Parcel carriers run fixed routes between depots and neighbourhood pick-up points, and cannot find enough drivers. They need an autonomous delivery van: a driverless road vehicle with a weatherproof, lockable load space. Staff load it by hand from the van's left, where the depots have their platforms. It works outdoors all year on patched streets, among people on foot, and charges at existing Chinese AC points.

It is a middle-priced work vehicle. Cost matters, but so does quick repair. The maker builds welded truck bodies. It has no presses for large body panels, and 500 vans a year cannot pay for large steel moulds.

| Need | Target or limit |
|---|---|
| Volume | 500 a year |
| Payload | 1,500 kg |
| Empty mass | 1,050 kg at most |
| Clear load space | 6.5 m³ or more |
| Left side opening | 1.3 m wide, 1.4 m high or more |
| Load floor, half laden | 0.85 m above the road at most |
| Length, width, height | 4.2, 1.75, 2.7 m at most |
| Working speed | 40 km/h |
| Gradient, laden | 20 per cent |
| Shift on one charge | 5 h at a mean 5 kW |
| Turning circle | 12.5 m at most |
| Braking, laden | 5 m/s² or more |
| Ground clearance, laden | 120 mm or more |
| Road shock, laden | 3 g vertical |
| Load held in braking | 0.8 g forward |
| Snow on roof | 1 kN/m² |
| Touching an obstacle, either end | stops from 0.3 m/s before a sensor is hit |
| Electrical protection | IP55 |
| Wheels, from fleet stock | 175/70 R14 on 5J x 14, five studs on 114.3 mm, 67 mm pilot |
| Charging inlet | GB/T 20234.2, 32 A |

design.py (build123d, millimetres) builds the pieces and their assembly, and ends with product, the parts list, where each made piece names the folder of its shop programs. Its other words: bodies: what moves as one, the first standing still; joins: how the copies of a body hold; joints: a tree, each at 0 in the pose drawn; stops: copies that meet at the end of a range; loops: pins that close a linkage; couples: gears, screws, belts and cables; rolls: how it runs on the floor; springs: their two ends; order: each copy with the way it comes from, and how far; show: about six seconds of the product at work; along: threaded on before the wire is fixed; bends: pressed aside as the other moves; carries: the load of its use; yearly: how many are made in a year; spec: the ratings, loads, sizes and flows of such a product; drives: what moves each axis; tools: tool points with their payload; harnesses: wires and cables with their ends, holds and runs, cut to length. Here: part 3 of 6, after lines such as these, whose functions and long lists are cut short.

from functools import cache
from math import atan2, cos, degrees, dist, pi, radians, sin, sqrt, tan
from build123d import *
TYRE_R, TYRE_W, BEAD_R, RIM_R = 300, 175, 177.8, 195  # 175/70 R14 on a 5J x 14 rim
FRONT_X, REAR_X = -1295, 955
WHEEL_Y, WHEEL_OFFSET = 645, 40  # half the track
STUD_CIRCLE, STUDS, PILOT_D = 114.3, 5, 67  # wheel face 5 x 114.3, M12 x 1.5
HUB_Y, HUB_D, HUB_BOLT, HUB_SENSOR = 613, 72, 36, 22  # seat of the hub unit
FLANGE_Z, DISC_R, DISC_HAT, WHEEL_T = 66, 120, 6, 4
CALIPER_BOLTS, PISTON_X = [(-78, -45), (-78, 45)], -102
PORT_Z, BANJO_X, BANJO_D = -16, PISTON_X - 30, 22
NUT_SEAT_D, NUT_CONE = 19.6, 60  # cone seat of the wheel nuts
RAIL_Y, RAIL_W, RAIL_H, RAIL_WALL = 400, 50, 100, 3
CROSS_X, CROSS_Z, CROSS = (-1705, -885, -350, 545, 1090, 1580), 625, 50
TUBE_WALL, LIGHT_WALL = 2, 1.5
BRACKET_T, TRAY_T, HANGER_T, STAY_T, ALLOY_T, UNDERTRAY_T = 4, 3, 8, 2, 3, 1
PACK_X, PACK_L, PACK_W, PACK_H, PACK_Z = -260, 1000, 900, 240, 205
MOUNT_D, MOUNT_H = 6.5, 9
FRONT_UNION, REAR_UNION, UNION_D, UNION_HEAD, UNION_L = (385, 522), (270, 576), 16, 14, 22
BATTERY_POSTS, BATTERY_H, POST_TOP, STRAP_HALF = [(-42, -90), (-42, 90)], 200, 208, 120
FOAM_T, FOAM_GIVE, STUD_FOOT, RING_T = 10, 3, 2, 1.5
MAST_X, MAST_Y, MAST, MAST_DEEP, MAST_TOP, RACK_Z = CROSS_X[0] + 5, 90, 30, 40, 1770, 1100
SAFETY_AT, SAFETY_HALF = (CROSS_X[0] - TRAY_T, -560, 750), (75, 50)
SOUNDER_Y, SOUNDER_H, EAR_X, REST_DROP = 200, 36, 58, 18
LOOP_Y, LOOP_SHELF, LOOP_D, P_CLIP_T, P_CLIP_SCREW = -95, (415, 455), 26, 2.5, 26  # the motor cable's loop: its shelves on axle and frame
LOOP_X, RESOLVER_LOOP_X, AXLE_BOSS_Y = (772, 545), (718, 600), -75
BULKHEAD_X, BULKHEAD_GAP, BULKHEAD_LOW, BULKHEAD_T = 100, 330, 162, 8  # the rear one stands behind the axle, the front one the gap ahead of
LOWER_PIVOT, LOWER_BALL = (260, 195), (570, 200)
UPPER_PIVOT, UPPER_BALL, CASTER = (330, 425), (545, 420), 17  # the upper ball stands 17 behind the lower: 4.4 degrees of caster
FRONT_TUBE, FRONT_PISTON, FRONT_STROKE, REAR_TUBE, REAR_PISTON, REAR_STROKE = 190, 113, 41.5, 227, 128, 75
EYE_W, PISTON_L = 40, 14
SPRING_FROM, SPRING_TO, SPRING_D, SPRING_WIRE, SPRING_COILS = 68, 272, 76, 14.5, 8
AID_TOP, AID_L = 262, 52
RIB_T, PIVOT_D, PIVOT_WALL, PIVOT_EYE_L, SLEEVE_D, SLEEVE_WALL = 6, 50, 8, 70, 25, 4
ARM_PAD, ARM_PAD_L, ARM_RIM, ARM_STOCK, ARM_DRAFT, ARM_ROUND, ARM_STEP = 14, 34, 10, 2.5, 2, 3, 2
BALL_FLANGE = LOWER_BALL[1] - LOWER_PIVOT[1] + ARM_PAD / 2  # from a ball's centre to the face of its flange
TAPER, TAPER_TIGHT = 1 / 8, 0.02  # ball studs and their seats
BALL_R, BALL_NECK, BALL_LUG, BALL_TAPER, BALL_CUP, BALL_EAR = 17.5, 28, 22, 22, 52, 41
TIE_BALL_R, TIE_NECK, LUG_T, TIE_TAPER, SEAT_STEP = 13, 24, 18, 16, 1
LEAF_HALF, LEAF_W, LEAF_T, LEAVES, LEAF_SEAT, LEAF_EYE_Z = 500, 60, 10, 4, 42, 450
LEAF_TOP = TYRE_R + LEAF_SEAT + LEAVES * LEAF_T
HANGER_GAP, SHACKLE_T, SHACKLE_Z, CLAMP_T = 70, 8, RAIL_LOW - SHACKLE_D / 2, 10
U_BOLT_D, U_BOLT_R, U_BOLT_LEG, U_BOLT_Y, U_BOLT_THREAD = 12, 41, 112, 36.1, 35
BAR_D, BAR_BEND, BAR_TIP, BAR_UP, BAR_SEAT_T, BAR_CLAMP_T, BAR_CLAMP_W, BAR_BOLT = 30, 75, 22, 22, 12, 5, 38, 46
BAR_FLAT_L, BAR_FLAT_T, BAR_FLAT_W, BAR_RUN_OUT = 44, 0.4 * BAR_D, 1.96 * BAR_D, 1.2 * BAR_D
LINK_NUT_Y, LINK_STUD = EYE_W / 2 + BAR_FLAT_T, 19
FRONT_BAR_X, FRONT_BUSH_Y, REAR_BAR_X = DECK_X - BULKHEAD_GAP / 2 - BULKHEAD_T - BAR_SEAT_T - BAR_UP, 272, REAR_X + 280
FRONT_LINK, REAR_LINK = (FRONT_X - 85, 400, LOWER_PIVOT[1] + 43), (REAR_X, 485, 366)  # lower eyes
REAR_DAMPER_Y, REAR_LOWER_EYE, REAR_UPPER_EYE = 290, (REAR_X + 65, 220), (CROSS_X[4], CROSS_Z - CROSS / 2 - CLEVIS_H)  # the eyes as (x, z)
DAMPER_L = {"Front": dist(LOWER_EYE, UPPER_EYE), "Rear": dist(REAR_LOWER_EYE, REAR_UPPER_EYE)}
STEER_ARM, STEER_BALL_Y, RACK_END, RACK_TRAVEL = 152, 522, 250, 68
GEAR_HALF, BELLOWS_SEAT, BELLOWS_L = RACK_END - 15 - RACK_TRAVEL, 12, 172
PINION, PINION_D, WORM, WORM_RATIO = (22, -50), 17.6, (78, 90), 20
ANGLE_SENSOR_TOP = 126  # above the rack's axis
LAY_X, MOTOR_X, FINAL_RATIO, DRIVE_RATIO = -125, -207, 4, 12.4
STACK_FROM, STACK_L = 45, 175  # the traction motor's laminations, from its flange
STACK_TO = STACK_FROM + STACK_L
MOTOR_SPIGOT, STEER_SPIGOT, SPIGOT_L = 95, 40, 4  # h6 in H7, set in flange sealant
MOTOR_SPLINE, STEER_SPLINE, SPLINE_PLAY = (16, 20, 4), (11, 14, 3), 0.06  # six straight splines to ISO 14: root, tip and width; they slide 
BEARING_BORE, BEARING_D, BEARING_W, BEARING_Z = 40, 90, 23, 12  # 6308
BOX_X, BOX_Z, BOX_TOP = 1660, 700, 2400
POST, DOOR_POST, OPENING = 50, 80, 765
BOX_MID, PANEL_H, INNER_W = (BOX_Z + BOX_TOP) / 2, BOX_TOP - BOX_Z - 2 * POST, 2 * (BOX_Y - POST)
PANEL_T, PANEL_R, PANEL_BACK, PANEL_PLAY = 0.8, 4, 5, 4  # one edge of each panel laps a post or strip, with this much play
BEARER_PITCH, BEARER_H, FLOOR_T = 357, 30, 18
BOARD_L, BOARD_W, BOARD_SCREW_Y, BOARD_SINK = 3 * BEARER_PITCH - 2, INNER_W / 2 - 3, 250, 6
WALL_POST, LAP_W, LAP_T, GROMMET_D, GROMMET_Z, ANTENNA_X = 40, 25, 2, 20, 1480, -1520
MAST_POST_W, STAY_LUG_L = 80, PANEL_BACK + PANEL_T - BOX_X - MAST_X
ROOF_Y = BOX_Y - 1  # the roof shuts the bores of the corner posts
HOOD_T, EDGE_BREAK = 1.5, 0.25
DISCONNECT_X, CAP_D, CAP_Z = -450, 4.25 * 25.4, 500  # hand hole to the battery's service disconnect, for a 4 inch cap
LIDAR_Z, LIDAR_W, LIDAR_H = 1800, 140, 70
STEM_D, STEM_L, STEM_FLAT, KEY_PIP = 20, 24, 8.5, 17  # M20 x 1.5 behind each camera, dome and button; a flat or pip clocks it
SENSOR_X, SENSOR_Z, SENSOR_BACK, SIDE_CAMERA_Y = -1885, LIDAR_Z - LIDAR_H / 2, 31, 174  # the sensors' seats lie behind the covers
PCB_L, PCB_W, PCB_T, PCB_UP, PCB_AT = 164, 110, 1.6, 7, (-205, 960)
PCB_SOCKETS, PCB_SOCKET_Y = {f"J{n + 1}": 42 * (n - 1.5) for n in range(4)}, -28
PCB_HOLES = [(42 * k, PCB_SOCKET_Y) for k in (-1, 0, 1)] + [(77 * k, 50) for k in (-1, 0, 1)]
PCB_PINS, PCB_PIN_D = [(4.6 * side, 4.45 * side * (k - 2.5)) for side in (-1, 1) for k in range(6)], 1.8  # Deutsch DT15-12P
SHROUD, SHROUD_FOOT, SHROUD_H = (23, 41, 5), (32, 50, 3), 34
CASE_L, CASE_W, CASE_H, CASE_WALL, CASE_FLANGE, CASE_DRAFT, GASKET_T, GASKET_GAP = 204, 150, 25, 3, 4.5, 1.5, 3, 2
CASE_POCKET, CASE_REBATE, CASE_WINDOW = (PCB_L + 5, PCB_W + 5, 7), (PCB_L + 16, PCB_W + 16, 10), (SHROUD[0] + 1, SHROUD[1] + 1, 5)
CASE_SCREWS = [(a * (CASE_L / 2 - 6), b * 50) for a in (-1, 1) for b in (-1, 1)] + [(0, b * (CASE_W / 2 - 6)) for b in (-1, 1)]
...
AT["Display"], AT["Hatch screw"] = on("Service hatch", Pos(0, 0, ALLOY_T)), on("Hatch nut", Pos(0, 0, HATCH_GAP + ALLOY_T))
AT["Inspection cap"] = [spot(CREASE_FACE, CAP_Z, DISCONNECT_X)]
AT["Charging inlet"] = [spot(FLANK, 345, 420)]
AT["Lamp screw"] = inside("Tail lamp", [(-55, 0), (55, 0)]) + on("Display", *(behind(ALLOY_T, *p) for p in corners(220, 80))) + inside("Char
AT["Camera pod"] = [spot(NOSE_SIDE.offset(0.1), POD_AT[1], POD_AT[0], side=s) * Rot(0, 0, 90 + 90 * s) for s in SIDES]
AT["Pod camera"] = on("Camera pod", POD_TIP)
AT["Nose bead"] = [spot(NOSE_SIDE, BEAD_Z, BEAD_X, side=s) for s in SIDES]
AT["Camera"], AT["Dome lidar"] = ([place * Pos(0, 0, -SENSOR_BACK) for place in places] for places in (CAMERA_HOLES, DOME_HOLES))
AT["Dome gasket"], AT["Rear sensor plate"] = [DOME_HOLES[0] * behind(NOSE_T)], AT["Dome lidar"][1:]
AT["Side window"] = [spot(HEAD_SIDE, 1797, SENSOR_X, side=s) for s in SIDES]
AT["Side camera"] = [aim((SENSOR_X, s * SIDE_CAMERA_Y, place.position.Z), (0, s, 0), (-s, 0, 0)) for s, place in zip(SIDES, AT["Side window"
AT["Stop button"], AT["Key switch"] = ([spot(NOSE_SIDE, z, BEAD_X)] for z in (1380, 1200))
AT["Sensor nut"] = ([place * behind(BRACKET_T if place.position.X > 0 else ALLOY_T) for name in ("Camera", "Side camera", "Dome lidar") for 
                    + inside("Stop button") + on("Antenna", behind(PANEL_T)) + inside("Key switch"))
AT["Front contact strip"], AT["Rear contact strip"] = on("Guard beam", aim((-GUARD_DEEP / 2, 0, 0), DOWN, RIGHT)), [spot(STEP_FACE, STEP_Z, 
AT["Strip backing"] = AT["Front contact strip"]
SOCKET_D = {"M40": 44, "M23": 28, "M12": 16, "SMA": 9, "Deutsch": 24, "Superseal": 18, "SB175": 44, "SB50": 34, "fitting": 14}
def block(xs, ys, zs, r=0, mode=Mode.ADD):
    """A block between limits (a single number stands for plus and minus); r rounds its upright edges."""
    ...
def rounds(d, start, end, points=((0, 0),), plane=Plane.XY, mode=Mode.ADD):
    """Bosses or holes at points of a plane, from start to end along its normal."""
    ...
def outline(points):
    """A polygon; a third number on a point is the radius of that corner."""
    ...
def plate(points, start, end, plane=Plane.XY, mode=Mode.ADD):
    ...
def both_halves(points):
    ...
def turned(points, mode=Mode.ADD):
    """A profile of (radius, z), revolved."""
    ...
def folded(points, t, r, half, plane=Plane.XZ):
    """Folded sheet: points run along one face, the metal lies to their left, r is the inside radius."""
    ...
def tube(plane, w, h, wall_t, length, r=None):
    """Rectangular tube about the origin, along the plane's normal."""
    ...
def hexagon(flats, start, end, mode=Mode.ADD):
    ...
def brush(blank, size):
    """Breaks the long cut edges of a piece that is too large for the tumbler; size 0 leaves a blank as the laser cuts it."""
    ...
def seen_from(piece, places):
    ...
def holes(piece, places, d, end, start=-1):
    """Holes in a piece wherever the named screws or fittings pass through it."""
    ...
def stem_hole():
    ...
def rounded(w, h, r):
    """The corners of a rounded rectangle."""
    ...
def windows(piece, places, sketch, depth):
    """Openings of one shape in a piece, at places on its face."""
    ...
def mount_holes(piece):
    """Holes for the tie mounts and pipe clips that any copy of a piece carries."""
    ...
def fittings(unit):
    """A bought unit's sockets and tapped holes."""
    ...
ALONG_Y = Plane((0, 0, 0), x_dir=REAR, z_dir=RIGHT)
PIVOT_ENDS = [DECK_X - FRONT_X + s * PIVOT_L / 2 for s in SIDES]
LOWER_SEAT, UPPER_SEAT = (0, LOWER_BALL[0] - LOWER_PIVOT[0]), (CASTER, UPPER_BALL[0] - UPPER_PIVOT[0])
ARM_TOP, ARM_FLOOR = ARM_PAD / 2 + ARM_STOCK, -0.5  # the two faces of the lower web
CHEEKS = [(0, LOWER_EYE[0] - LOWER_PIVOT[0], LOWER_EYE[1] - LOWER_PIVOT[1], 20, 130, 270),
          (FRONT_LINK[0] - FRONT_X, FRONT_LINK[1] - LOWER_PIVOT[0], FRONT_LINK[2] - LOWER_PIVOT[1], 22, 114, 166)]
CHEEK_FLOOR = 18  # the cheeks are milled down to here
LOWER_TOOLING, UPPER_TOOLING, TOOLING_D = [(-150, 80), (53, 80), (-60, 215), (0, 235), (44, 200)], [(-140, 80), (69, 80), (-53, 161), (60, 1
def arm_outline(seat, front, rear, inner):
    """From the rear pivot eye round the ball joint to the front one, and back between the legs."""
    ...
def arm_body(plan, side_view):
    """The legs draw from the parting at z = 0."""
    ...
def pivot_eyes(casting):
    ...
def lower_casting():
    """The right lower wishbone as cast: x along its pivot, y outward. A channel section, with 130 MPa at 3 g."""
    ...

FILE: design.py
def upper_casting():
    """Alike above and below, so that it is turned over for the left side. The spring passes between its legs."""
    pad = UPPER_SEAT[1] - ARM_PAD_L
    plan = arm_outline(UPPER_SEAT, [(-202, 44, 25), (-202, 0)], [(82, 0), (82, 150, 60)], [(-162, 0), (-162, 36, 12), (-24, 170, 50), (56, 170, 50), (56, 0)])
    with BuildPart() as casting:
        add(arm_body(plan, [(y, z, *r) for z, y, *r in both_halves([(13, 0), (ARM_TOP, pad, 200), (ARM_TOP, 400)])]))
        with BuildPart(mode=Mode.PRIVATE) as foot:  # with the eyes, two feet carry it level while it is milled
            turned([(0, -PIVOT_D / 2), (7, -PIVOT_D / 2, 1), (8, 0), (7, PIVOT_D / 2, 1), (0, PIVOT_D / 2)])
        add([Pos(point) * foot.part for point in UPPER_TOOLING[2:]])
        fillet(valleys(casting.part), 2)
        pivot_eyes(casting)
    return casting.part


def machine_wishbone(seat, tooling):
    """The faces of the ball joint's pad and of the pivot eyes are milled, and the eyes reamed in line."""
    (x, y), front, rear = seat, *PIVOT_ENDS
    for s in SIDES:
        plate([(y - ARM_PAD_L, s * ARM_PAD / 2, ARM_STEP), (y + 50, s * ARM_PAD / 2), (y + 50, s * 30), (y - ARM_PAD_L, s * 30)], -300, 300, Plane.YZ, CUT)
    rounds(BALL_CUP + 0.5, -ARM_PAD, ARM_PAD, [seat], mode=CUT)
    rounds(10.5, -ARM_PAD, ARM_PAD, [(x + s * BALL_EAR, y) for s in SIDES], mode=CUT)
    rounds(TOOLING_D, -PIVOT_D / 2, PIVOT_D / 2, tooling, mode=CUT)
    block((front, rear), (-PIVOT_D, 400), 100, mode=Mode.INTERSECT)
    rounds(PIVOT_D - 2 * PIVOT_WALL, front, rear, plane=Plane.YZ, mode=CUT)


def make_right_lower_wishbone():
    with BuildPart() as arm:
        add(lower_casting())
        machine_wishbone(LOWER_SEAT, LOWER_TOOLING)
        for x, y, z, _, start, end in CHEEKS:
            for middle, width in ((0, EYE_W), *((s * (EYE_W / 2 + RIB_T + 10), 20) for s in SIDES)):
                plate([(x + middle + a, *rest) for a, *rest in both_halves([(width / 2, CHEEK_FLOOR, ARM_STEP), (width / 2, 80)])], -end, -start, Plane.XZ, CUT)
            rounds(12.5, x - EYE_W, x + EYE_W, [(y, z)], Plane.YZ, CUT)
    return arm.part


def make_left_lower_wishbone():
    with BuildPart() as arm:
        mirror(make_right_lower_wishbone(), Plane.XZ)
    return arm.part


def make_upper_wishbone():
    with BuildPart() as arm:
        add(upper_casting())
        machine_wishbone(UPPER_SEAT, UPPER_TOOLING)
    return arm.part


def ball_socket(d, ball_r):
    rounds(d, -d / 2, 0.57 * ball_r)
    Sphere(ball_r + 0.05, mode=CUT)


def make_ball_joint():
    with BuildPart() as housing:
        plate(both_halves([(22, -30, 10), (BALL_EAR + 13, -12, 8), (BALL_EAR + 13, 12, 8), (22, 30, 10)]), -BALL_CUP / 2, -BALL_FLANGE)
        ball_socket(BALL_CUP, BALL_R)
        fittings("Ball joint")
    return housing.part


def taper(d, start, end):
    """Two points of a stud's taper, measured from where it is d across."""
    return [((d - TAPER * z) / 2, z) for z in (start, end)]


def taper_stud(ball_r, neck, d, lug, thread_d):
    """The taper ends inside the lug, so that the nut draws it into a press fit."""
    shank = [*taper(d + TAPER_TIGHT, -2, lug - 1.5), (thread_d / 2, lug - 1.5), (thread_d / 2, lug + 1.5 * thread_d), (0, lug + 1.5 * thread_d)]
    with BuildPart() as stud:
        Sphere(ball_r)
        turned([(0, 0), (d / 2 - 1, 0), (d / 2 - 1, ball_r), *[(r, neck + z) for r, z in shank]])
    return stud.part


def make_ball_stud():
    return taper_stud(BALL_R, BALL_NECK, BALL_TAPER, BALL_LUG, 16)


def make_tie_rod_stud():
    return taper_stud(TIE_BALL_R, TIE_NECK, TIE_TAPER, LUG_T, 12)


KNUCKLE_LOW, KNUCKLE_TOP = LOWER_BALL[1] + BALL_NECK - TYRE_R, UPPER_BALL[1] - BALL_NECK - TYRE_R
STEER_ARM_PLAN = [(30, 0), (72, 0, 20), (STEER_ARM + 19, -72, 12), (STEER_ARM + 19, STEER_BALL_Y - HUB_Y - 19, 14),
                  (STEER_ARM - 22, STEER_BALL_Y - HUB_Y - 19, 14), (42, -LUG_T), (30, -LUG_T)]
# Taper seats: the middle of the wide mouth, the way to the nut along y, the mouth's diameter, and the lug's thickness
KNUCKLE_SEATS = [((0, KNUCKLE_LOW, LOWER_BALL[0] - HUB_Y), 1, BALL_TAPER, BALL_LUG), ((CASTER, KNUCKLE_TOP, UPPER_BALL[0] - HUB_Y), -1, BALL_TAPER, BALL_LUG),
                 ((STEER_ARM, -LUG_T / 2, STEER_BALL_Y - HUB_Y), 1, TIE_TAPER, LUG_T)]
NUT_FACE = 16  # each nut's face is milled this far past its stud


def knuckle_casting(stock=0):
    """The left knuckle before machining: z outward from the hub's seat, y up; stock is left on the seat and in the bore."""
    ears = [(-42, 62, 10), (-94, 62, 14), (-94, 29, 10), (-60, 22, 10)]
    with BuildPart() as casting:
        plate([(54, 50, 10), (CASTER + 33, KNUCKLE_TOP, 4), (CASTER - 33, KNUCKLE_TOP, 4), *ears, *[(x, -y, r) for x, y, r in reversed(ears)],
               (-32, KNUCKLE_LOW, 4), (32, KNUCKLE_LOW, 4), (54, -50, 10)], -LUG_T, stock)
        for (x, y, z), way, _, lug in KNUCKLE_SEATS[:2]:
            plate([(x + a, *rest) for a, *rest in both_halves([(25, 0), (25, z - 23, 22)])], -y, -y - way * (lug + SEAT_STEP), Plane.XZ)
        plate(STEER_ARM_PLAN, -LUG_T / 2 - SEAT_STEP, LUG_T / 2, Plane.XZ)
        fillet([edge for edge in valleys(casting.part) if abs(edge.center().Z + LUG_T) < 0.001], 3)
        rounds(HUB_D - 2 * stock, -LUG_T, stock, mode=CUT)
    return casting.part


def make_left_knuckle():
    with BuildPart() as knuckle:
        add(knuckle_casting())
        rounds(11, -LUG_T, 0, corners(HUB_BOLT, HUB_BOLT), mode=CUT)
        rounds(12.5, -LUG_T, 0, CALIPER_BOLTS, mode=CUT)
        for (x, y, z), way, d, lug in KNUCKLE_SEATS:
            face, beyond = y + way * lug, y + way * (lug + 2 * SEAT_STEP)
            plate([(face, z - 30), (face, z + NUT_FACE, SEAT_STEP), (beyond, z + NUT_FACE), (beyond, z - 30)], x - 60, x + 30, Plane.YZ, CUT)
            with Locations(aim((x, y + way * lug / 2, z), (0, way, 0))):
                Cone(*(r for r, _ in taper(d, 0, lug)), lug, mode=CUT)
    return knuckle.part


def make_right_knuckle():
    with BuildPart() as knuckle:
        mirror(make_left_knuckle(), Plane.XZ)
    return knuckle.part


def ball_rows(r, ball, heights, mode=Mode.ADD):
    with Locations(*[(0, 0, z) for z in heights]):
        Torus(r, ball, mode=mode)


def make_hub_bearing():
    with BuildPart() as outer:
        block(48, 48, (0, 12), 12)
        turned([(0, -16), (35, -16), (HUB_D / 2 - 0.02, -15), (HUB_D / 2 - 0.02, 0), (38, 0), (38, 50), (0, 50)])
        turned([(0, -16), (0, -HUB_SENSOR), (9, -HUB_SENSOR), (9, -19), (30, -19), (30, -16)])  # cap with the wheel speed sensor
        rounds(50, -16, 50, mode=CUT)
        ball_rows(25, 5.55, (2, 34), CUT)
        fittings("Hub bearing")
    return outer.part


def wheel_flange():
    turned([(0, 54), (70, 54), (70, FLANGE_Z), (PILOT_D / 2, FLANGE_Z), (PILOT_D / 2, 89), (PILOT_D / 2 - 1, 90), (27, 90), (27, 70), (0, 70)])
    turned([(PILOT_D / 2 - 1, 76.5), (40, 76.5), (40, 80), (PILOT_D / 2 - 1, 80)], CUT)  # groove for the barbs of the hub cap
    rounds(12, FLANGE_Z, FLANGE_Z + 28, STUD_POINTS)


def make_front_hub():
    with BuildPart() as hub:
        rounds(49.9, -15, 54)
        ball_rows(25, 5.5, (2, 34))
        wheel_flange()
    return hub.part


def damper_eye(z, sleeve=EYE_W - 0.5, plane=Plane.YZ):
    rounds(34, -15, 15, [(0, z)], plane)
    rounds(22, -sleeve / 2, sleeve / 2, [(0, z)], plane)
    rounds(12.1, -EYE_W, EYE_W, [(0, z)], plane, CUT)


def damper_tube(top, piston, stroke):
    """The piston stops the rebound; in bump it stays clear of the floor."""
    turned([(0, 10), (12, 10), (14, 24), (19, 30), (21, 42), (21, top, 3), (8.05, top), (8.05, piston + PISTON_L + stroke), (16, piston + PISTON_L + stroke), (16, 33), (0, 33)])
    damper_eye(0)


def damper_rod(piston, length):
    turned([(0, piston), (15.95, piston), (15.95, piston + PISTON_L), (8, piston + PISTON_L), (8, length - 10), (0, length - 10)])
    damper_eye(length)


def make_front_damper():
    with BuildPart() as body:
        damper_tube(FRONT_TUBE, FRONT_PISTON, FRONT_STROKE)
        turned([(20, SPRING_FROM - 12), (48, SPRING_FROM - 4), (48, SPRING_FROM), (30, SPRING_FROM), (29, SPRING_FROM + 8), (20, SPRING_FROM + 8)])
    return body.part


def make_front_damper_rod():
    with BuildPart() as rod:
        damper_rod(FRONT_PISTON, DAMPER_L["Front"])
        turned([(7, AID_TOP), (28, AID_TOP), (30, SPRING_TO), (48, SPRING_TO), (48, SPRING_TO + 4), (7, SPRING_TO + 12)])
    return rod.part


def make_spring_aid():
    """The front bump stop: the damper's tube meets it after 20 mm, and has squeezed it by 41% at the end of the travel."""
    with BuildPart() as aid:
        turned([(8, 0), (19, 0, 3), (23, 12, 5), (18, 19, 2), (25, 28, 5), (20, 36, 2), (25, 44, 4), (25, AID_L), (8, AID_L)])
    return aid.part


def make_rear_damper():
    with BuildPart() as body:
        damper_tube(REAR_TUBE, REAR_PISTON, REAR_STROKE)
    return body.part


def make_rear_damper_rod():
    with BuildPart() as rod:
        damper_rod(REAR_PISTON, DAMPER_L["Rear"])
    return rod.part


def make_coil_spring():
    length = SPRING_TO - SPRING_FROM
    with BuildPart() as spring:
        with BuildLine():
            coil = Helix(length / SPRING_COILS, length, SPRING_D / 2)
        with BuildSketch(Plane(coil @ 0, z_dir=coil % 0)):
            Circle(SPRING_WIRE / 2)
        sweep(is_frenet=True)
        block(60, 60, (0.01, length - 0.01), mode=Mode.INTERSECT)
    return spring.part


# ------------------------------------------------------------------ anti-roll bars
def roll_bar(arm, half):
    """Both ends are forged flat and drilled for the links' studs."""
    heel = arm + BAR_TIP - BAR_FLAT_L
    neck = heel - BAR_RUN_OUT
    with BuildPart() as bar:
        with BuildLine():
            FilletPolyline((neck, -half), (0, -half), (0, half), (neck, half), radius=BAR_BEND)
        with BuildSketch(Plane((neck, -half, 0), z_dir=FRONT)):
            Circle(BAR_D / 2)
        sweep()
        for y in (-half, half):
            with BuildSketch(Plane((neck, y, 0), x_dir=(0, 1, 1), z_dir=REAR)):
                Circle(BAR_D / 2)
            with BuildSketch(Plane((heel, y, 0), x_dir=RIGHT, z_dir=REAR)):
                Rectangle(BAR_FLAT_T, BAR_FLAT_W)
            loft()
            block((heel, arm + BAR_TIP), (y - BAR_FLAT_T / 2, y + BAR_FLAT_T / 2), BAR_FLAT_W / 2)
        rounds(12.5, -half - BAR_D, half + BAR_D, [(arm, 0)], Plane.XZ, CUT)
    return bar.part


BAR_BESIDE = (EYE_W + BAR_FLAT_T) / 2
FRONT_BAR, REAR_BAR = (FRONT_LINK[0] - FRONT_BAR_X, FRONT_LINK[1] - BAR_BESIDE), (REAR_BAR_X - REAR_LINK[0], REAR_LINK[1] + BAR_BESIDE)


def make_front_roll_bar():
    return roll_bar(*FRONT_BAR)


def make_rear_roll_bar():
    return roll_bar(*REAR_BAR)


def make_bar_seat():
    with BuildPart() as seat:
        block(BAR_BOLT + 16, BAR_CLAMP_W / 2, (0, BAR_SEAT_T), 5)
        rounds(10, 0, BAR_SEAT_T, [(s * BAR_BOLT, 0) for s in SIDES], mode=CUT)
    return seat.part

def make_bar_bush():
    with BuildPart() as bush:
        plate(both_halves([(BAR_UP, 0), (BAR_UP, 2 * BAR_UP, 20)]), -BAR_CLAMP_W / 2, BAR_CLAMP_W / 2, Plane.XZ)
        for s in SIDES:
            plate(both_halves([(BAR_UP + 4, 0), (BAR_UP + 4, 2 * BAR_UP + 4, 24)]), s * BAR_CLAMP_W / 2, s * (BAR_CLAMP_W / 2 + 5), Plane.XZ)
        rounds(BAR_D - 0.6, -BAR_CLAMP_W, BAR_CLAMP_W, [(0, BAR_UP)], Plane.XZ, CUT)
    return bush.part


def make_bar_clamp():
    t, foot = BAR_CLAMP_T, BAR_BOLT + 14
    with BuildPart() as strap:
        plate(both_halves([(BAR_UP, 2 * BAR_UP, 20), (BAR_UP, 0, 2 * t), (foot, 0), (foot, t), (BAR_UP + t, t, t), (BAR_UP + t, 2 * BAR_UP + t, 20 + t)]),
              -BAR_CLAMP_W / 2, BAR_CLAMP_W / 2, Plane.XZ)
        holes("Bar clamp", "Bar bolt", 11, t + 1)
    return strap.part


def make_drop_link(length):
    """The lower eye holds a bonded rubber bush, the upper a ball stud whose collar the nut draws against the bar."""
    with BuildPart() as link:
        rounds(16, 10, length - 10)
        damper_eye(0, EYE_W)
        top = Plane.XZ.shift_origin((0, 0, length))
        rounds(34, -15, 12, plane=top)
        rounds(24, 12, EYE_W / 2, plane=top)
        rounds(12, EYE_W / 2, LINK_NUT_Y + LINK_STUD, plane=top)
        chamfer(link.edges().group_by(Axis.Y)[0], 1)
    return link.part


# ------------------------------------------------------------------ steering gear
def make_steering_housing():
    worm = [(WORM[0], -WORM[1])]
    with BuildPart() as housing:
        rounds(48, -GEAR_HALF, GEAR_HALF, plane=ALONG_Y)
        for s in SIDES:
            block((BULKHEAD_X + BULKHEAD_T - STEER_ARM, -6), (s * 110, s * 140), 48)
        rounds(46, -30, 72, [PINION])
        rounds(104, 72, 108, [PINION])
        rounds(56, 108, ANGLE_SENSOR_TOP, [PINION])  # absolute angle sensor
        rounds(36, -90, 20, worm, ALONG_Y)
        rounds(90, 20, 28, worm, ALONG_Y)
        rounds(26.1, -GEAR_HALF, GEAR_HALF, plane=ALONG_Y, mode=CUT)
        rounds(PINION_D + 1, -22.1, 114.1, [PINION], mode=CUT)
        rounds(95, 79.9, 100.1, [PINION], mode=CUT)
        rounds(19.7, -80.1, 28, worm, ALONG_Y, CUT)
        holes("Steering housing", "Steering motor stator", STEER_SPIGOT, SPIGOT_L + 0.5)
        holes("Steering housing", "Steering motor screw", 6.6, 8, 0)
        fittings("Steering housing")
    return housing.part


def make_steering_rack():
    with BuildPart() as bar:
        rounds(26, -RACK_END, RACK_END, plane=ALONG_Y)
        for s in SIDES:
            rounds(36, s * (RACK_END - 15), s * (RACK_END + 6), plane=ALONG_Y)
        with Locations((0, -RACK_END), (0, RACK_END)):
            Sphere(11.05, mode=CUT)
    return bar.part


def make_steering_pinion():
    with BuildPart() as pinion:
        rounds(PINION_D, -22, 114)
        rounds(92, 80, 100)
    return pinion.part


def splines(sizes, start, end, mode=Mode.ADD):
    """A splined shaft end, or, cut, the socket that it slides into."""
    root, tip, width = (size + SPLINE_PLAY * (mode == CUT) for size in sizes)
    with BuildSketch(Plane.XY.offset(start)) as section:
        for angle in (0, 60, 120):
            Rectangle(tip, width, angle)
        Circle(tip / 2, mode=Mode.INTERSECT)
        Circle(root / 2)
    extrude(section.sketch, end - start, mode=mode)


def make_steering_worm():
    with BuildPart() as worm:
        rounds(19.6, -108, -0.3)
        splines(STEER_SPLINE, -24, 0, CUT)
        turned([(0, -7.8), (7.5, -0.3), (0, -0.3)], CUT)
    return worm.part


def spigot(d, bore):
    """The profile of the pilot that centres a motor."""
    r = d / 2 - 0.01
    return [(bore / 2, -SPIGOT_L), (r - 1, -SPIGOT_L), (r, 1 - SPIGOT_L), (r, 0)]


def make_steering_motor_stator():
    with BuildPart() as stator:
        turned([(6.05, 0), (12, 0), *spigot(STEER_SPIGOT, 24), (45, 0), (45, 170, 6), (0, 170), (0, 118.1), (6.05, 118.1), (6.05, 105), (24.5, 105), (24.5, 12), (6.05, 12)])
        fittings("Steering motor stator")
    return stator.part


def make_steering_motor_rotor():
    with BuildPart() as rotor:
        turned([(0, -23), (4.5, -23), (5.5, -22), (5.5, -0.1), (6, -0.1), (6, 20), (24, 20), (24, 98), (6, 98), (6, 118), (0, 118)])
        splines(STEER_SPLINE, -22, -1)
    return rotor.part


def make_tie_rod():
    length = STEER_BALL_Y - RACK_END
    with BuildPart() as rod:
        rounds(12, -length, -15, plane=ALONG_Y)
        rounds(16, 30 - length, -15, plane=ALONG_Y)
        rounds(22, -85, -14, plane=ALONG_Y)
        plate(ring(13, range(0, 360, 60)), -94, -85, ALONG_Y)
        with Locations((0, -length)):
            Sphere(11)
        ball_socket(38, TIE_BALL_R)
    return rod.part


def make_rack_bellows():
    """Its folds stand 17 mm from the bulkhead."""
    folds, neck = [(20 if k % 2 else 25, BELLOWS_SEAT + 4 + 8 * k) for k in range(17)], BELLOWS_L - BELLOWS_SEAT
    with BuildPart() as bellows:
        turned([(24, 0), (24, BELLOWS_SEAT), *folds, (8, neck), (8, BELLOWS_L), (10, BELLOWS_L), (10, neck + 1), *[(r + 2, z) for r, z in reversed(folds)], (26, BELLOWS_SEAT), (26, 0)])
    return bellows.part


# ------------------------------------------------------------------ rear axle
def make_axle_housing():
    gears = ((0, 224), (LAY_X, 148), (MOTOR_X, 116))
    eye_x, eye_z = REAR_LOWER_EYE[0] - REAR_X, REAR_LOWER_EYE[1] - TYRE_R
    with BuildPart() as housing:
        rounds(70, -HUB_Y, HUB_Y, plane=ALONG_Y)
        for x, d in gears:
            rounds(d, -70, 50, [(x, 0)], ALONG_Y)
            rounds(d + 16, -24, -8, [(x, 0)], ALONG_Y)
        rounds(104, -110, 90, plane=ALONG_Y)
        rounds(200, 50, 62, [(MOTOR_X, 0)], ALONG_Y)
        rounds(14, 105, 128, [(0, 20)])  # breather
        rounds(20, 60, -AXLE_BOSS_Y, [(p.position.X, p.position.Z) for p in seen_from("Axle housing", "Bracket bolt")], Plane.XZ)  # bosses for the cable bracket
        for s in SIDES:
            end = Plane(outward(0, s, HUB_Y, 0))
            rounds(108, -30, 48, plane=end)
            block(12, (s * 512, s * 562), (-41, -31), 3)  # cover of the strain gauges that weigh the load
            plate([(0, 42), (-94, 64, 14), (-94, 29, 10), (-60, 22, 10), (-60, -22, 10), (-94, -29, 10), (-94, -64, 14), (0, -42)], -LUG_T, 0, end)
            plate(both_halves([(60, LEAF_SEAT), (60, 32), (25, 0)]), -s * RAIL_Y - LEAF_W / 2, -s * RAIL_Y + LEAF_W / 2, Plane.XZ)
            rounds(14.2, LEAF_SEAT - 7, LEAF_SEAT, [(0, s * RAIL_Y)], mode=CUT)
            for y in (s * REAR_DAMPER_Y - EYE_W / 2 - RIB_T, s * REAR_DAMPER_Y + EYE_W / 2):
                plate([(-25, -20), (eye_x - 6, eye_z - 30, 18), (eye_x + 29, eye_z - 1, 18), (18, -5)], y, y + RIB_T, Plane.XZ)
            link_y, link_z = s * REAR_LINK[1], REAR_LINK[2] - TYRE_R
            plate([(link_y + y, *rest) for y, *rest in both_halves([(22, 20), (22, link_z + 20, 16)])], -EYE_W / 2 - BRACKET_T, EYE_W / 2 + BRACKET_T, Plane.YZ)
            block(EYE_W / 2, (link_y - 22, link_y + 22), (link_z - 24, link_z + 20), mode=CUT)
            for d, start, stop in ((60, -20, 48), (BEARING_D - 12, 0, 48), (BEARING_D, BEARING_Z, BEARING_Z + BEARING_W)):
                rounds(d, start, stop, plane=end, mode=CUT)
        rounds(12.5, -350, 350, [(eye_x, eye_z)], Plane.XZ, CUT)
        rounds(60, -HUB_Y, HUB_Y, plane=ALONG_Y, mode=CUT)
        for x, d in gears:
            rounds(d - 14, -58, 38, [(x, 0)], ALONG_Y, CUT)
        rounds(30.1, -66, 46, [(LAY_X, 0)], ALONG_Y, CUT)
        rounds(30.1, -66, 62, [(MOTOR_X, 0)], ALONG_Y, CUT)
        holes("Axle housing", "Motor bolt", 11, 12, 0)
        holes("Axle housing", "Caliper bolt", 12.5, LUG_T, 0)
        holes("Axle housing", "Link bolt", 12.5, 50)
        holes("Axle housing", "Traction motor stator", MOTOR_SPIGOT, SPIGOT_L + 0.5)
        fittings("Axle housing")
    return housing.part


def make_axle_cable_bracket():
    low = TYRE_R + 16 - LOOP_SHELF[0]
    with BuildPart() as angle:
        folded([(0, low), (0, 0), (-36, 0)], TRAY_T, 4, 70, Plane.YZ)
        plate([(-44, 1), (64, 1), (64, -20, 20), (50, low, 10), (-35, low, 10), (-44, -20, 20)], -40, 40, Plane.XZ, Mode.INTERSECT)
        holes("Axle cable bracket", "Bracket bolt", 9, 5)
        holes("Axle cable bracket", "Clamp screw", 6.6, 8)
        mount_holes("Axle cable bracket")
    return angle.part


def make_half_shaft():
    r = BEARING_BORE / 2
    with BuildPart() as shaft:
        turned([(0, 8 - HUB_Y), (15, 8 - HUB_Y), (15, 110 - HUB_Y), (r, -200), (r, 0), (25, 0), (25, BEARING_Z), (r, BEARING_Z),  # with its shrunk-on collar
                (r, BEARING_Z + BEARING_W, 1.2), (25, BEARING_Z + BEARING_W), (25, 54, 5), (40, 54), (40, 60), (0, 60)])
        wheel_flange()
    return shaft.part


def make_axle_bearing_outer_ring():
    with BuildPart() as outer:
        turned([(37, 0), (BEARING_D / 2, 0), (BEARING_D / 2, BEARING_W), (37, BEARING_W)])
        ball_rows((BEARING_D + BEARING_BORE) / 4, 7.55, [BEARING_W / 2], CUT)
    return outer.part


def make_axle_bearing_inner_ring():
    with BuildPart() as inner:
        turned([(BEARING_BORE / 2, 0, 1.5), (28, 0), (28, BEARING_W), (BEARING_BORE / 2, BEARING_W, 1.5)])
        ball_rows((BEARING_D + BEARING_BORE) / 4, 7.5, [BEARING_W / 2])
    return inner.part


def make_axle_seal():
    with BuildPart() as seal:
        turned([(25.05, 0), (27, 0), (28, 6), (36, 6), (36, 0), (BEARING_D / 2 - 6, 0), (BEARING_D / 2 - 6, 8), (25.05, 8)])
    return seal.part


def make_differential():
    with BuildPart() as carrier:
        turned([(15.05, -85), (29.95, -85), (29.95, -57.9), (40, -57.9), (40, -55), (99.8, -55), (99.8, -25), (55, -25), (55, 20, 15), (40, 37.9),
                (29.95, 37.9), (29.95, 65), (15.05, 65)])
    return carrier.part


def make_layshaft():
    with BuildPart() as shaft:
        rounds(30, -65.9, 45.9)
        rounds(49.8, -55, -25)
        rounds(123.8, -15, 10)
    return shaft.part


def make_input_pinion():
    with BuildPart() as pinion:
        rounds(30, -65.9, 58)
        rounds(39.8, -15, 37.9)
        splines(MOTOR_SPLINE, 25, 58, CUT)
        turned([(0, 47.5), (10.5, 58), (0, 58)], CUT)
    return pinion.part


def make_traction_motor_stator():
    end = STACK_TO + 30
    with BuildPart() as stator:
        turned([(0, 0), (40, 0), *spigot(MOTOR_SPIGOT, 80), (100, 0), (100, 26), (86, 26), (86, end), (98, end), (98, end + 20, 6), (45, end + 23), (45, end + 37, 4), (0, end + 37)])
        with BuildSketch(Plane.XY.offset(26)):
            with PolarLocations(91, 24):
                Rectangle(14, 4)
        extrude(amount=end - 26)
        block(55, (-155, -80), (35, 165), 8)  # terminal box
        turned([(0, 0), (15.05, 0), (15.05, 20), (55.7, 20), (55.7, end - 5), (15.05, end - 5), (15.05, end + 27.1), (0, end + 27.1)], CUT)
        fittings("Traction motor stator")
    return stator.part


def make_traction_motor_rotor():
    with BuildPart() as rotor:
        turned([(0, -34), (7, -34), (8, -33), (8, -2), (15, -2), (15, 20.1), (20, 20.1), (20, STACK_FROM), (55, STACK_FROM), (55, STACK_TO), (15, STACK_TO),
                (15, STACK_TO + 57), (0, STACK_TO + 57)])
        splines(MOTOR_SPLINE, -33, -2)
    return rotor.part


def make_leaf_spring():
    flat, eye_z = 70, LEAF_EYE_Z - LEAF_TOP
    radius = ((LEAF_HALF - flat) ** 2 + eye_z ** 2 - 14 ** 2) / (2 * (eye_z - 14))
    sweep_angle = degrees(atan2(LEAF_HALF - flat, radius - eye_z))
    along = lambda share, depth: (flat + (radius + depth) * sin(radians(share * sweep_angle)), radius - (radius + depth) * cos(radians(share * sweep_angle)))
    shares = (1, 0.86, 0.6, 0.32, 0)
    with BuildPart() as spring:
        with BuildSketch(Plane.XZ):
            with BuildLine():
                Polyline(along(0, LEAVES * LEAF_T), (0, -LEAVES * LEAF_T), (0, 0), (flat, 0))
                ThreePointArc(along(0, 0), along(0.5, 0), along(1, 0))
                for k, (tip, root) in enumerate(zip(shares, shares[1:])):
                    Line(along(tip, k * LEAF_T), along(tip, (k + 1) * LEAF_T))
                    ThreePointArc(*(along(share, (k + 1) * LEAF_T) for share in (tip, (tip + root) / 2, root)))
            make_face()
            with Locations((LEAF_HALF, eye_z)):
                Circle(25)
            mirror(about=Plane.YZ)
        extrude(amount=LEAF_W / 2, both=True)
        eyes = [(s * LEAF_HALF, eye_z) for s in SIDES]
        rounds(28, 0.1 - HANGER_GAP / 2, HANGER_GAP / 2 - 0.1, eyes, Plane.XZ)
        rounds(14.1, -HANGER_GAP, HANGER_GAP, eyes, Plane.XZ, CUT)
        rounds(14, -LEAVES * LEAF_T - 6, 8)  # centre bolt
    return spring.part


def make_clamp_plate():
    with BuildPart() as pad:
        block(60, 57, (0, CLAMP_T), 14)
        rounds(13, 0, CLAMP_T, corners(U_BOLT_R, U_BOLT_Y), mode=CUT)
        rounds(15, 0, CLAMP_T, mode=CUT)
    return pad.part


def make_u_bolt():
    with BuildPart() as bolt:
        with BuildLine(Plane.XZ):
            Line((-U_BOLT_R, U_BOLT_LEG), (-U_BOLT_R, 0))
            ThreePointArc((-U_BOLT_R, 0), (0, -U_BOLT_R), (U_BOLT_R, 0))
            Line((U_BOLT_R, 0), (U_BOLT_R, U_BOLT_LEG))
        with BuildSketch(Plane((-U_BOLT_R, 0, U_BOLT_LEG))):
            Circle(U_BOLT_D / 2)
        sweep()
    return bolt.part


def make_shackle_plate():
    half = (SHACKLE_Z - LEAF_EYE_Z) / 2
    with BuildPart() as link:
        with BuildSketch():
            SlotCenterToCenter(2 * half, 38, rotation=90)
        extrude(amount=SHACKLE_T)
        rounds(14.5, 0, SHACKLE_T, [(0, -half), (0, half)], mode=CUT)
    return link.part


# ------------------------------------------------------------------ brakes and wheels
def make_brake_disc():
    with BuildPart() as disc:
        turned([(PILOT_D / 2 + 0.1, 0), (72, 0), (72, -47), (DISC_R, -47), (DISC_R, -29), (78, -29), (78, DISC_HAT, 3), (PILOT_D / 2 + 0.1, DISC_HAT)])
        rounds(13, 0, DISC_HAT, STUD_POINTS, mode=CUT)
    return disc.part


def caliper():
    """It fits either side: there is a bleed screw at both ends of the bore, and the upper one is used."""
    plate([(-64, 58, 8), (-124, 64, 12), (-146, 25, 30), (-146, -25, 30), (-124, -64, 12), (-64, -58, 8)], 0, 54)
    rounds(48, -30, 0, [(PISTON_X, 0)])
    for d, reach in ((12, 27), (9, 33), (6, 42)):
        rounds(d, -reach, reach, [(PISTON_X, PORT_Z)], Plane.XZ)
    rounds(166, 14, 54, mode=CUT)
    rounds(2 * DISC_R + 6, 18.7, 37.3, mode=CUT)


def make_front_caliper():
    with BuildPart() as body:
        caliper()
        fittings("Front caliper")
    return body.part


def make_rear_caliper():
    with BuildPart() as body:
        caliper()
        block((-150, -80), 25, (-75, -30), 18)  # parking motor
        for d, start, end in ((14, BANJO_X - 10, PISTON_X), (BANJO_D, BANJO_X - 5, BANJO_X + 5)):  # the hose's banjo, level with the piston's axis
            rounds(d, start, end, [(0, PORT_Z)], Plane.YZ)
        fittings("Rear caliper")
    return body.part


def make_brake_union():  # M10 x 1 at both ends
    with BuildPart() as union:
        hexagon(22, 0, UNION_HEAD)
        rounds(UNION_D, -UNION_L, 0)
        rounds(3.3, -UNION_L, UNION_HEAD, mode=CUT)
    return union.part


def nut_cone(*heights):
    """Points of the wheel nuts' cone, at heights above the wheel's outer face."""
    return [(NUT_SEAT_D / 2 + z * tan(radians(NUT_CONE / 2)), z) for z in heights]


def make_wheel_nut():
    with BuildPart() as nut:
        turned([(0, 0.5 - WHEEL_T), *nut_cone(0.5 - WHEEL_T, 1), (0, 1)])
        hexagon(21, 1, 13)
        rounds(12, -WHEEL_T, 13, mode=CUT)
    return nut.part

def make_wheel():
    z = WHEEL_OFFSET
    with BuildPart() as wheel:
        turned([(RIM_R, 74), (RIM_R - 2, 63.5, 4), (BEAD_R, 63.5), (BEAD_R, 38, 5), (160, 28, 4), (160, -8, 4), (BEAD_R, -30, 5), (BEAD_R, -63.5),
                (RIM_R - 2, -63.5, 4), (RIM_R, -74), (RIM_R - 3, -74), (RIM_R - 5, -66.5), (BEAD_R - 3, -66.5, 3), (BEAD_R - 3, -31, 4), (157, -9, 5),
                (157, 30, 5), (BEAD_R - 3, 40, 4), (BEAD_R - 3, 66.5, 3), (RIM_R - 5, 66.5), (RIM_R - 3, 74)])
        turned([(PILOT_D / 2 + 0.1, z), (80, z, 10), (98, z + 24, 16), (140, z + 14, 14), (154, 22), (154, 5), (158, 5), (158, 23),
                (143, z + 17.5, 18), (96.5, z + 28.5, 20), (78, z + WHEEL_T, 6), (PILOT_D / 2 + 0.1, z + WHEEL_T)])
        with Locations(*[(x, y, z + WHEEL_T / 2) for x, y in STUD_POINTS]):
            Cone(*(r for r, _ in nut_cone(-WHEEL_T, 0)), WHEEL_T, mode=CUT)
        with BuildSketch(Plane.XY.offset(33)):
            with PolarLocations(145, 10):
                SlotOverall(46, 12, rotation=90)
        extrude(amount=40, mode=CUT)
        holes("Wheel", AT["Tyre valve"][:1], 11.5, 5)
    return wheel.part


def make_tyre_valve():  # TR413 in an 11.5 rim hole
    with BuildPart() as valve:
        turned([(0, -7), (7.5, -7, 2), (7.5, -3.2), (6.4, -3.2), (6.4, 0), (7, 0), (4.5, 18), (4, 18), (4, 22), (5, 22), (5, 33, 1), (0, 33)])
    return valve.part


def make_tyre():
    half = TYRE_W / 2
    grooves = [(r, z + k) for z in (46, 17) for r, k in ((TYRE_R, 4), (TYRE_R - 7, 3), (TYRE_R - 7, -3), (TYRE_R, -4))]
    side = [(TYRE_R - 16, half - 14, 22), (235, half - 6, 60), (RIM_R, 52), (BEAD_R - 0.8, 50), (BEAD_R - 0.8, 63.5), (RIM_R, 63.5), (RIM_R + 4, 75),
            (240, half + 2, 90), (TYRE_R, half - 8, 26), *grooves]
    with BuildPart() as tyre:
        turned(side + [(r, -z, *f) for r, z, *f in reversed(side)])
    return tyre.part


def make_hub_cap():
    r = PILOT_D / 2
    with BuildPart() as cap:
        turned([(r + 0.5, 0.5), (r + 1.6, 0.5), (r + 1.6, 27), (r, 27), (r, 3.9), (r - 0.6, 3.9), (r - 0.6, 3)])
        block(40, 12, (0, 24), mode=CUT)
        block(12, 40, (0, 24), mode=CUT)
        turned([(42, 0), (44, 0), (42, 28, 10), (0, 31), (0, 29), (40, 26, 8)])
    return cap.part


# ------------------------------------------------------------------ power and control
def make_traction_battery():
    with BuildPart() as pack:
        block(PACK_L / 2, PACK_W / 2, (0, PACK_H - 8), 30)
        block(PACK_L / 2 + 38, PACK_W / 2 - 40, (0, 25), 10)
        block(PACK_L / 2 + 10, PACK_W / 2 + 10, (110, 120), 36)
        for x in range(-400, 401, 200):
            block((x - 70, x + 70), PACK_W / 2 - 60, (PACK_H - 8, PACK_H), 20)
        block((DISCONNECT_X - PACK_X - 45, DISCONNECT_X - PACK_X + 45), (PACK_W / 2, PACK_W / 2 + 40), (170, 230), 8)  # service disconnect
        fittings("Traction battery")
    return pack.part


def finned_case(unit, x, y, high, fan=True):
    """A cast case with a lid flange, cooling fins and a sealed fan."""
    with BuildPart() as case:
        block(x, y, (0, high - 14), 10)
        block(x + 3, y + 3, (high - 20, high - 14), 12)
        with BuildSketch(Plane.XY.offset(high - 14)):
            with GridLocations(14, 0, int(x / 7) - 1, 1):
                Rectangle(3, 2 * y - 20)
        extrude(amount=14)
        if fan:
            block(60, 60, (high, high + 25), 6)
            rounds(112, high + 3, high + 25, mode=CUT)
            rounds(44, high, high + 24)
        fittings(unit)
    return case.part


def make_charger():
    return finned_case("Charger", 110, 170, 100)


def make_inverter():
    return finned_case("Inverter", 100, 110, 110)


def make_computer():
    return finned_case("Computer", 150, 100, 72, fan=False)


def lidded_case(unit, x, y, high):
    with BuildPart() as case:
        block(x, y, (0, high - 10), 8)
        block(x + 3, y + 3, (high - 10, high), 10)
        chamfer(case.edges().group_by(Axis.Z)[-1], 3)
        fittings(unit)
    return case.part


def make_distribution_box():
    return lidded_case("Distribution box", 100, 100, 100)


def make_telematics_unit():
    return lidded_case("Telematics unit", 60, 50, 50)


def make_fuse_box():
    return lidded_case("Fuse box", 80, 55, 66)


def make_parking_brake_controller():
    return lidded_case("Parking brake controller", 70, 55, 60)


def make_safety_controller():
    return lidded_case("Safety controller", *SAFETY_HALF, 48)


def make_brake_actuator():
    with BuildPart() as unit:
        block(55, 80, (0, 100), 6)
        rounds(84, -170, -80, [(0, -52)], ALONG_Y)
        block((-50, 30), (-75, 20), (100, 165), 14)  # reservoir
        rounds(44, 165, 180, [(-10, -30)])
        fittings("Brake actuator")
    return unit.part


def make_service_battery():
    with BuildPart() as battery:
        block(64, 119, (0, BATTERY_H), 6)  # JIS B24 case, with M8 studs
        chamfer(battery.edges().filter_by(Plane.XY), 3)
        rounds(22, BATTERY_H, POST_TOP, BATTERY_POSTS)
        rounds(8, POST_TOP, POST_TOP + 14, BATTERY_POSTS)
    return battery.part


def make_battery_pad():
    with BuildPart() as pad:
        block(15, 100, (0, FOAM_T))
    return pad.part


def make_earth_stud():
    with BuildPart() as stud:
        rounds(18, 0, STUD_FOOT)
        rounds(8, STUD_FOOT, STUD_FOOT + 14)
    return stud.part


def make_battery_shoe():
    with BuildPart() as shoe:
        folded(both_halves([(-66.5, 25), (-66.5, 0)]), STAY_T, STAY_T, 90)
    return shoe.part


def make_battery_strap():
    with BuildPart() as strap:
        folded(both_halves([(-155, 0), (-STRAP_HALF, 0), (-STRAP_HALF, STAY_T + BATTERY_H + FOAM_T - FOAM_GIVE)]), STAY_T, STAY_T, 15, Plane.YZ)
        holes("Battery strap", "Strap bolt", 7, 5)
    return strap.part


def make_rack_plate():
    with BuildPart() as panel:
        block(325, 320, (-ALLOY_T, 0), 20)
        for places, d, start in (("Rack screw", 7, -1), ("Unit screw", 6.6, -1), ("Standoff", 4.2, -5), ("Controller screw", 3.8, 0), ("Tie mount", MOUNT_D, -1)):
            holes("Rack plate", places, d, CASE_FLANGE + ALLOY_T + 1, start)
    return panel.part


def make_body_controller():
    with BuildPart() as board:
        block(PCB_L / 2, PCB_W / 2, (0, PCB_T))
        rounds(3.2, 0, PCB_T, PCB_HOLES, mode=CUT)
        rounds(PCB_PIN_D, 0, PCB_T, [(at + x, PCB_SOCKET_Y + y) for at in PCB_SOCKETS.values() for x, y in PCB_PINS], mode=CUT)
    return board.part


def make_controller_socket():
    with BuildPart() as socket:
        plate(rounded(*SHROUD_FOOT), 0, SHROUD_STEP)
        plate(rounded(*SHROUD), 0, SHROUD_H)
        chamfer(socket.edges().group_by(Axis.Z)[-1], 1)
        block(8.4, 17.2, (SHROUD_H - 15, SHROUD_H), mode=CUT)
        block(1.5, 12, (SHROUD_H - 15, SHROUD_H))  # wedge lock
        rounds(1.6, -PCB_T - 1.5, 0, PCB_PINS)
    return socket.part


def drafted(sizes, start, end, edge=0):
    """A rounded block that narrows toward its end, whose edge is rounded there."""
    with BuildPart() as solid:
        with BuildSketch(Plane.XY.offset(start)):
            RectangleRounded(*sizes)
        extrude(amount=end - start, taper=CASE_DRAFT)
        if edge:
            fillet(solid.edges().group_by(Axis.Z)[-1], edge)
    return solid.part


def controller_cover_outside():
    length, width, corner = CASE_POCKET
    with BuildPart() as solid:
        add(drafted((CASE_L, CASE_W, 8), 0, CASE_FLANGE))
        add(drafted((length + 2 * CASE_WALL, width + 2 * CASE_WALL, corner + CASE_WALL), 0, CASE_H, 1.5 * CASE_WALL))
        fillet(valleys(solid.part), CASE_WALL / 2)
    return solid.part


def make_controller_cover():
    """The rack plate is its floor. Its flange seats on the plate, and so squeezes all five gaskets by a third."""
    with BuildPart() as lid:
        add(controller_cover_outside())
        add(drafted(CASE_POCKET, 0, CASE_H - CASE_WALL, CASE_WALL / 2), mode=CUT)
        add(drafted(CASE_REBATE, 0, GASKET_GAP, 0.8), mode=CUT)
        windows("Controller cover", "Controller socket", outline(rounded(*CASE_WINDOW)), CASE_H)
        rounds(5.5, 0, CASE_FLANGE, CASE_SCREWS, mode=CUT)
    return lid.part


def flat_gasket(t, edge, *openings):
    with BuildPart() as gasket:
        plate(edge, 0, t)
        for opening in openings:
            plate(opening, 0, t, mode=CUT)
    return gasket.part


CONTROLLER_GASKET = GASKET_T, rounded(CASE_REBATE[0] - 2, CASE_REBATE[1] - 2, CASE_REBATE[2]), rounded(*CASE_POCKET)
SOCKET_GASKET = GASKET_T, rounded(*SHROUD_FOOT), rounded(*SHROUD)


def make_controller_gasket():
    return flat_gasket(*CONTROLLER_GASKET)


def make_socket_gasket():
    return flat_gasket(*SOCKET_GASKET)


def make_sensor_plate():
    """One datum for the lidar, the dome and the four cameras of the head."""
    camera, dome = (seen_from("Sensor plate", name)[0] for name in ("Camera", "Dome lidar"))
    edge, top, chin = -50, 56, (dome * Pos(0, -30)).position
    knee = chin.X + chin.Z * Plane(dome).z_dir.Z / Plane(dome).z_dir.X
    with BuildPart() as tray:
        block((edge, 40), SIDE_CAMERA_Y - 16, (-ALLOY_T, 0))
        folded(both_halves([(-SIDE_CAMERA_Y, top), (-SIDE_CAMERA_Y, -ALLOY_T)]), ALLOY_T, 4, 40, Plane.YZ)
        for s in SIDES:
            folded([(camera.position.X, top), (camera.position.X, -ALLOY_T), (edge, -ALLOY_T)], ALLOY_T, 4, 28, Plane.XZ.offset(s * camera.position.Y))
        folded([(edge, 0), (knee, 0), (chin.X, chin.Z)], ALLOY_T, 4, 34)
        holes("Sensor plate", "Lidar screw", 6.2, 8)
        windows("Sensor plate", AT["Camera"][:2] + AT["Side camera"] + AT["Dome lidar"][:1], stem_hole(), 4)
    return tray.part

def make_rear_sensor_plate():
    camera, top = seen_from("Rear sensor plate", "Camera")[2].position.X, CROSS_Z + 15 - AT["Rear sensor plate"][0].position.Z
    with BuildPart() as hanger_plate:
        plate([(36, top), (camera - 26, top), (camera - 26, -34, 16), (36, -34, 16)], -BRACKET_T, 0)
        windows("Rear sensor plate", AT["Camera"][2:] + AT["Dome lidar"][1:], stem_hole(), 5)
    return hanger_plate.part


def make_lidar_bracket():
    half = MAST_Y - MAST / 2
    with BuildPart() as arm:
        folded([(half, -90), (half, 0), (-half, 0), (-half, -90)], ALLOY_T, 4, 232, Plane.YZ)
        plate([(22, 1), (-232, 1), (-232, -90, 60), (22, -90, 5)], -half, half, Plane.XZ, Mode.INTERSECT)
        holes("Lidar bracket", "Mast bolt", 7, 8)
        holes("Lidar bracket", "Lidar screw", 6.6, 5)
    return arm.part


def make_lidar():
    with BuildPart() as lidar:
        plate([(60, -LIDAR_W / 2, 5), (60, LIDAR_W / 2, 5), (-52, LIDAR_W / 2, 16), (-66, 0, 200), (-52, -LIDAR_W / 2, 16)], 0, LIDAR_H)
        chamfer(lidar.edges().group_by(Axis.Z)[-1], 3)
        rounds(16, 60, 72, [(45, 40)], Plane.YZ)
        fittings("Lidar")
    return lidar.part


def make_antenna():
    """It stands on the roof, on its own sealing pad, with open sky all round."""
    with BuildPart() as puck:
        turned([(0, 0), (35, 0), (32, 20, 8), (0, 22)])
        rounds(STEM_D, -STEM_L, 0)
    return puck.part


def mounting_ears():
    block(EAR_X + 10, 10, (0, 4), 6)
    rounds(5.5, 0, 4, [(s * EAR_X, 0) for s in SIDES], mode=CUT)


def make_radar():
    with BuildPart() as radar:
        block(46, 32, (0, 22), 6)
        mounting_ears()
        fittings("Radar")
    return radar.part


def make_horn():
    with BuildPart() as horn:
        turned([(0, 0), (22, 0), (22, 14), (35, 20), (35, 26, 2), (26, 28), (24, SOUNDER_H, 3), (0, SOUNDER_H)])
        rounds(SOCKET_D["Superseal"], SOUNDER_H, SOUNDER_H + 12)
        mounting_ears()
    return horn.part


def make_sounder():
    with BuildPart() as sounder:
        turned([(0, 0), (30, 0), (35, SOUNDER_H), (31, SOUNDER_H), (24, 14), (16, 14), (14, SOUNDER_H), (0, SOUNDER_H)])
        rounds(SOCKET_D["Superseal"], SOUNDER_H, SOUNDER_H + 12)
        mounting_ears()
    return sounder.part


# ------------------------------------------------------------------ box
def make_corner_post():
    with BuildPart() as post:
        tube(Plane.XY, POST, POST, TUBE_WALL, BOX_TOP - BOX_Z)
        brush(post.part, EDGE_BREAK)
    return post.part


def make_door_post():
    with BuildPart() as post:
        tube(Plane.XY, DOOR_POST, POST, LIGHT_WALL, PANEL_H)
    return post.part


def make_side_rail():
    with BuildPart() as rail:
        tube(Plane.YZ, POST, POST, TUBE_WALL, 2 * (BOX_X - POST))
        brush(rail.part, EDGE_BREAK)
    return rail.part


def make_door_header():
    with BuildPart() as header:
        add(make_side_rail())
        holes("Door header", "Door switch", 8, POST + 1)
    return header.part


def make_end_rail():
    with BuildPart() as rail:
        tube(Plane.ZX, POST, POST, LIGHT_WALL, INNER_W)
    return rail.part


def make_floor_bearer():
    with BuildPart() as bearer:
        tube(Plane.ZX, BEARER_H, 40, TUBE_WALL, INNER_W)
        rounds(5, 0, BEARER_H, [(0, a + b) for a, b in corners(INNER_W / 4, BOARD_SCREW_Y)], mode=CUT)
    return bearer.part


def make_roof_bow():
    with BuildPart() as bow:
        tube(Plane.ZX, 30, 30, LIGHT_WALL, INNER_W)
    return bow.part


def make_roof_sheet(edge=EDGE_BREAK):
    with BuildPart() as roof:
        block(BOX_X / 2, ROOF_Y, (0, PANEL_T))
        brush(roof.part, edge)
    return roof.part


def make_antenna_roof_sheet(edge=EDGE_BREAK):
    with BuildPart() as roof:
        add(make_roof_sheet(edge))
        holes("Antenna roof sheet", "Antenna", STEM_D + 0.5, 5)
    return roof.part


def make_wall_post():
    """Two of them and the mast post let the front wall hold the payload at 0.8 g."""
    with BuildPart() as post:
        tube(Plane.XY, WALL_POST, WALL_POST, LIGHT_WALL, PANEL_H)
    return post.part


def make_mast_post():
    with BuildPart() as post:
        tube(Plane.XY, WALL_POST, MAST_POST_W, TUBE_WALL, PANEL_H)
    return post.part


def make_lap_strip():
    with BuildPart() as strip:
        Box(LAP_W, LAP_T, PANEL_H)
    return strip.part


def make_lashing_eye():
    with BuildPart() as eye:
        plate(both_halves([(40, 0), (22, 54, 20)]), -HANGER_T / 2, HANGER_T / 2, Plane.XZ)
        rounds(26, -HANGER_T, HANGER_T, [(0, 27)], Plane.XZ, CUT)
    return eye.part
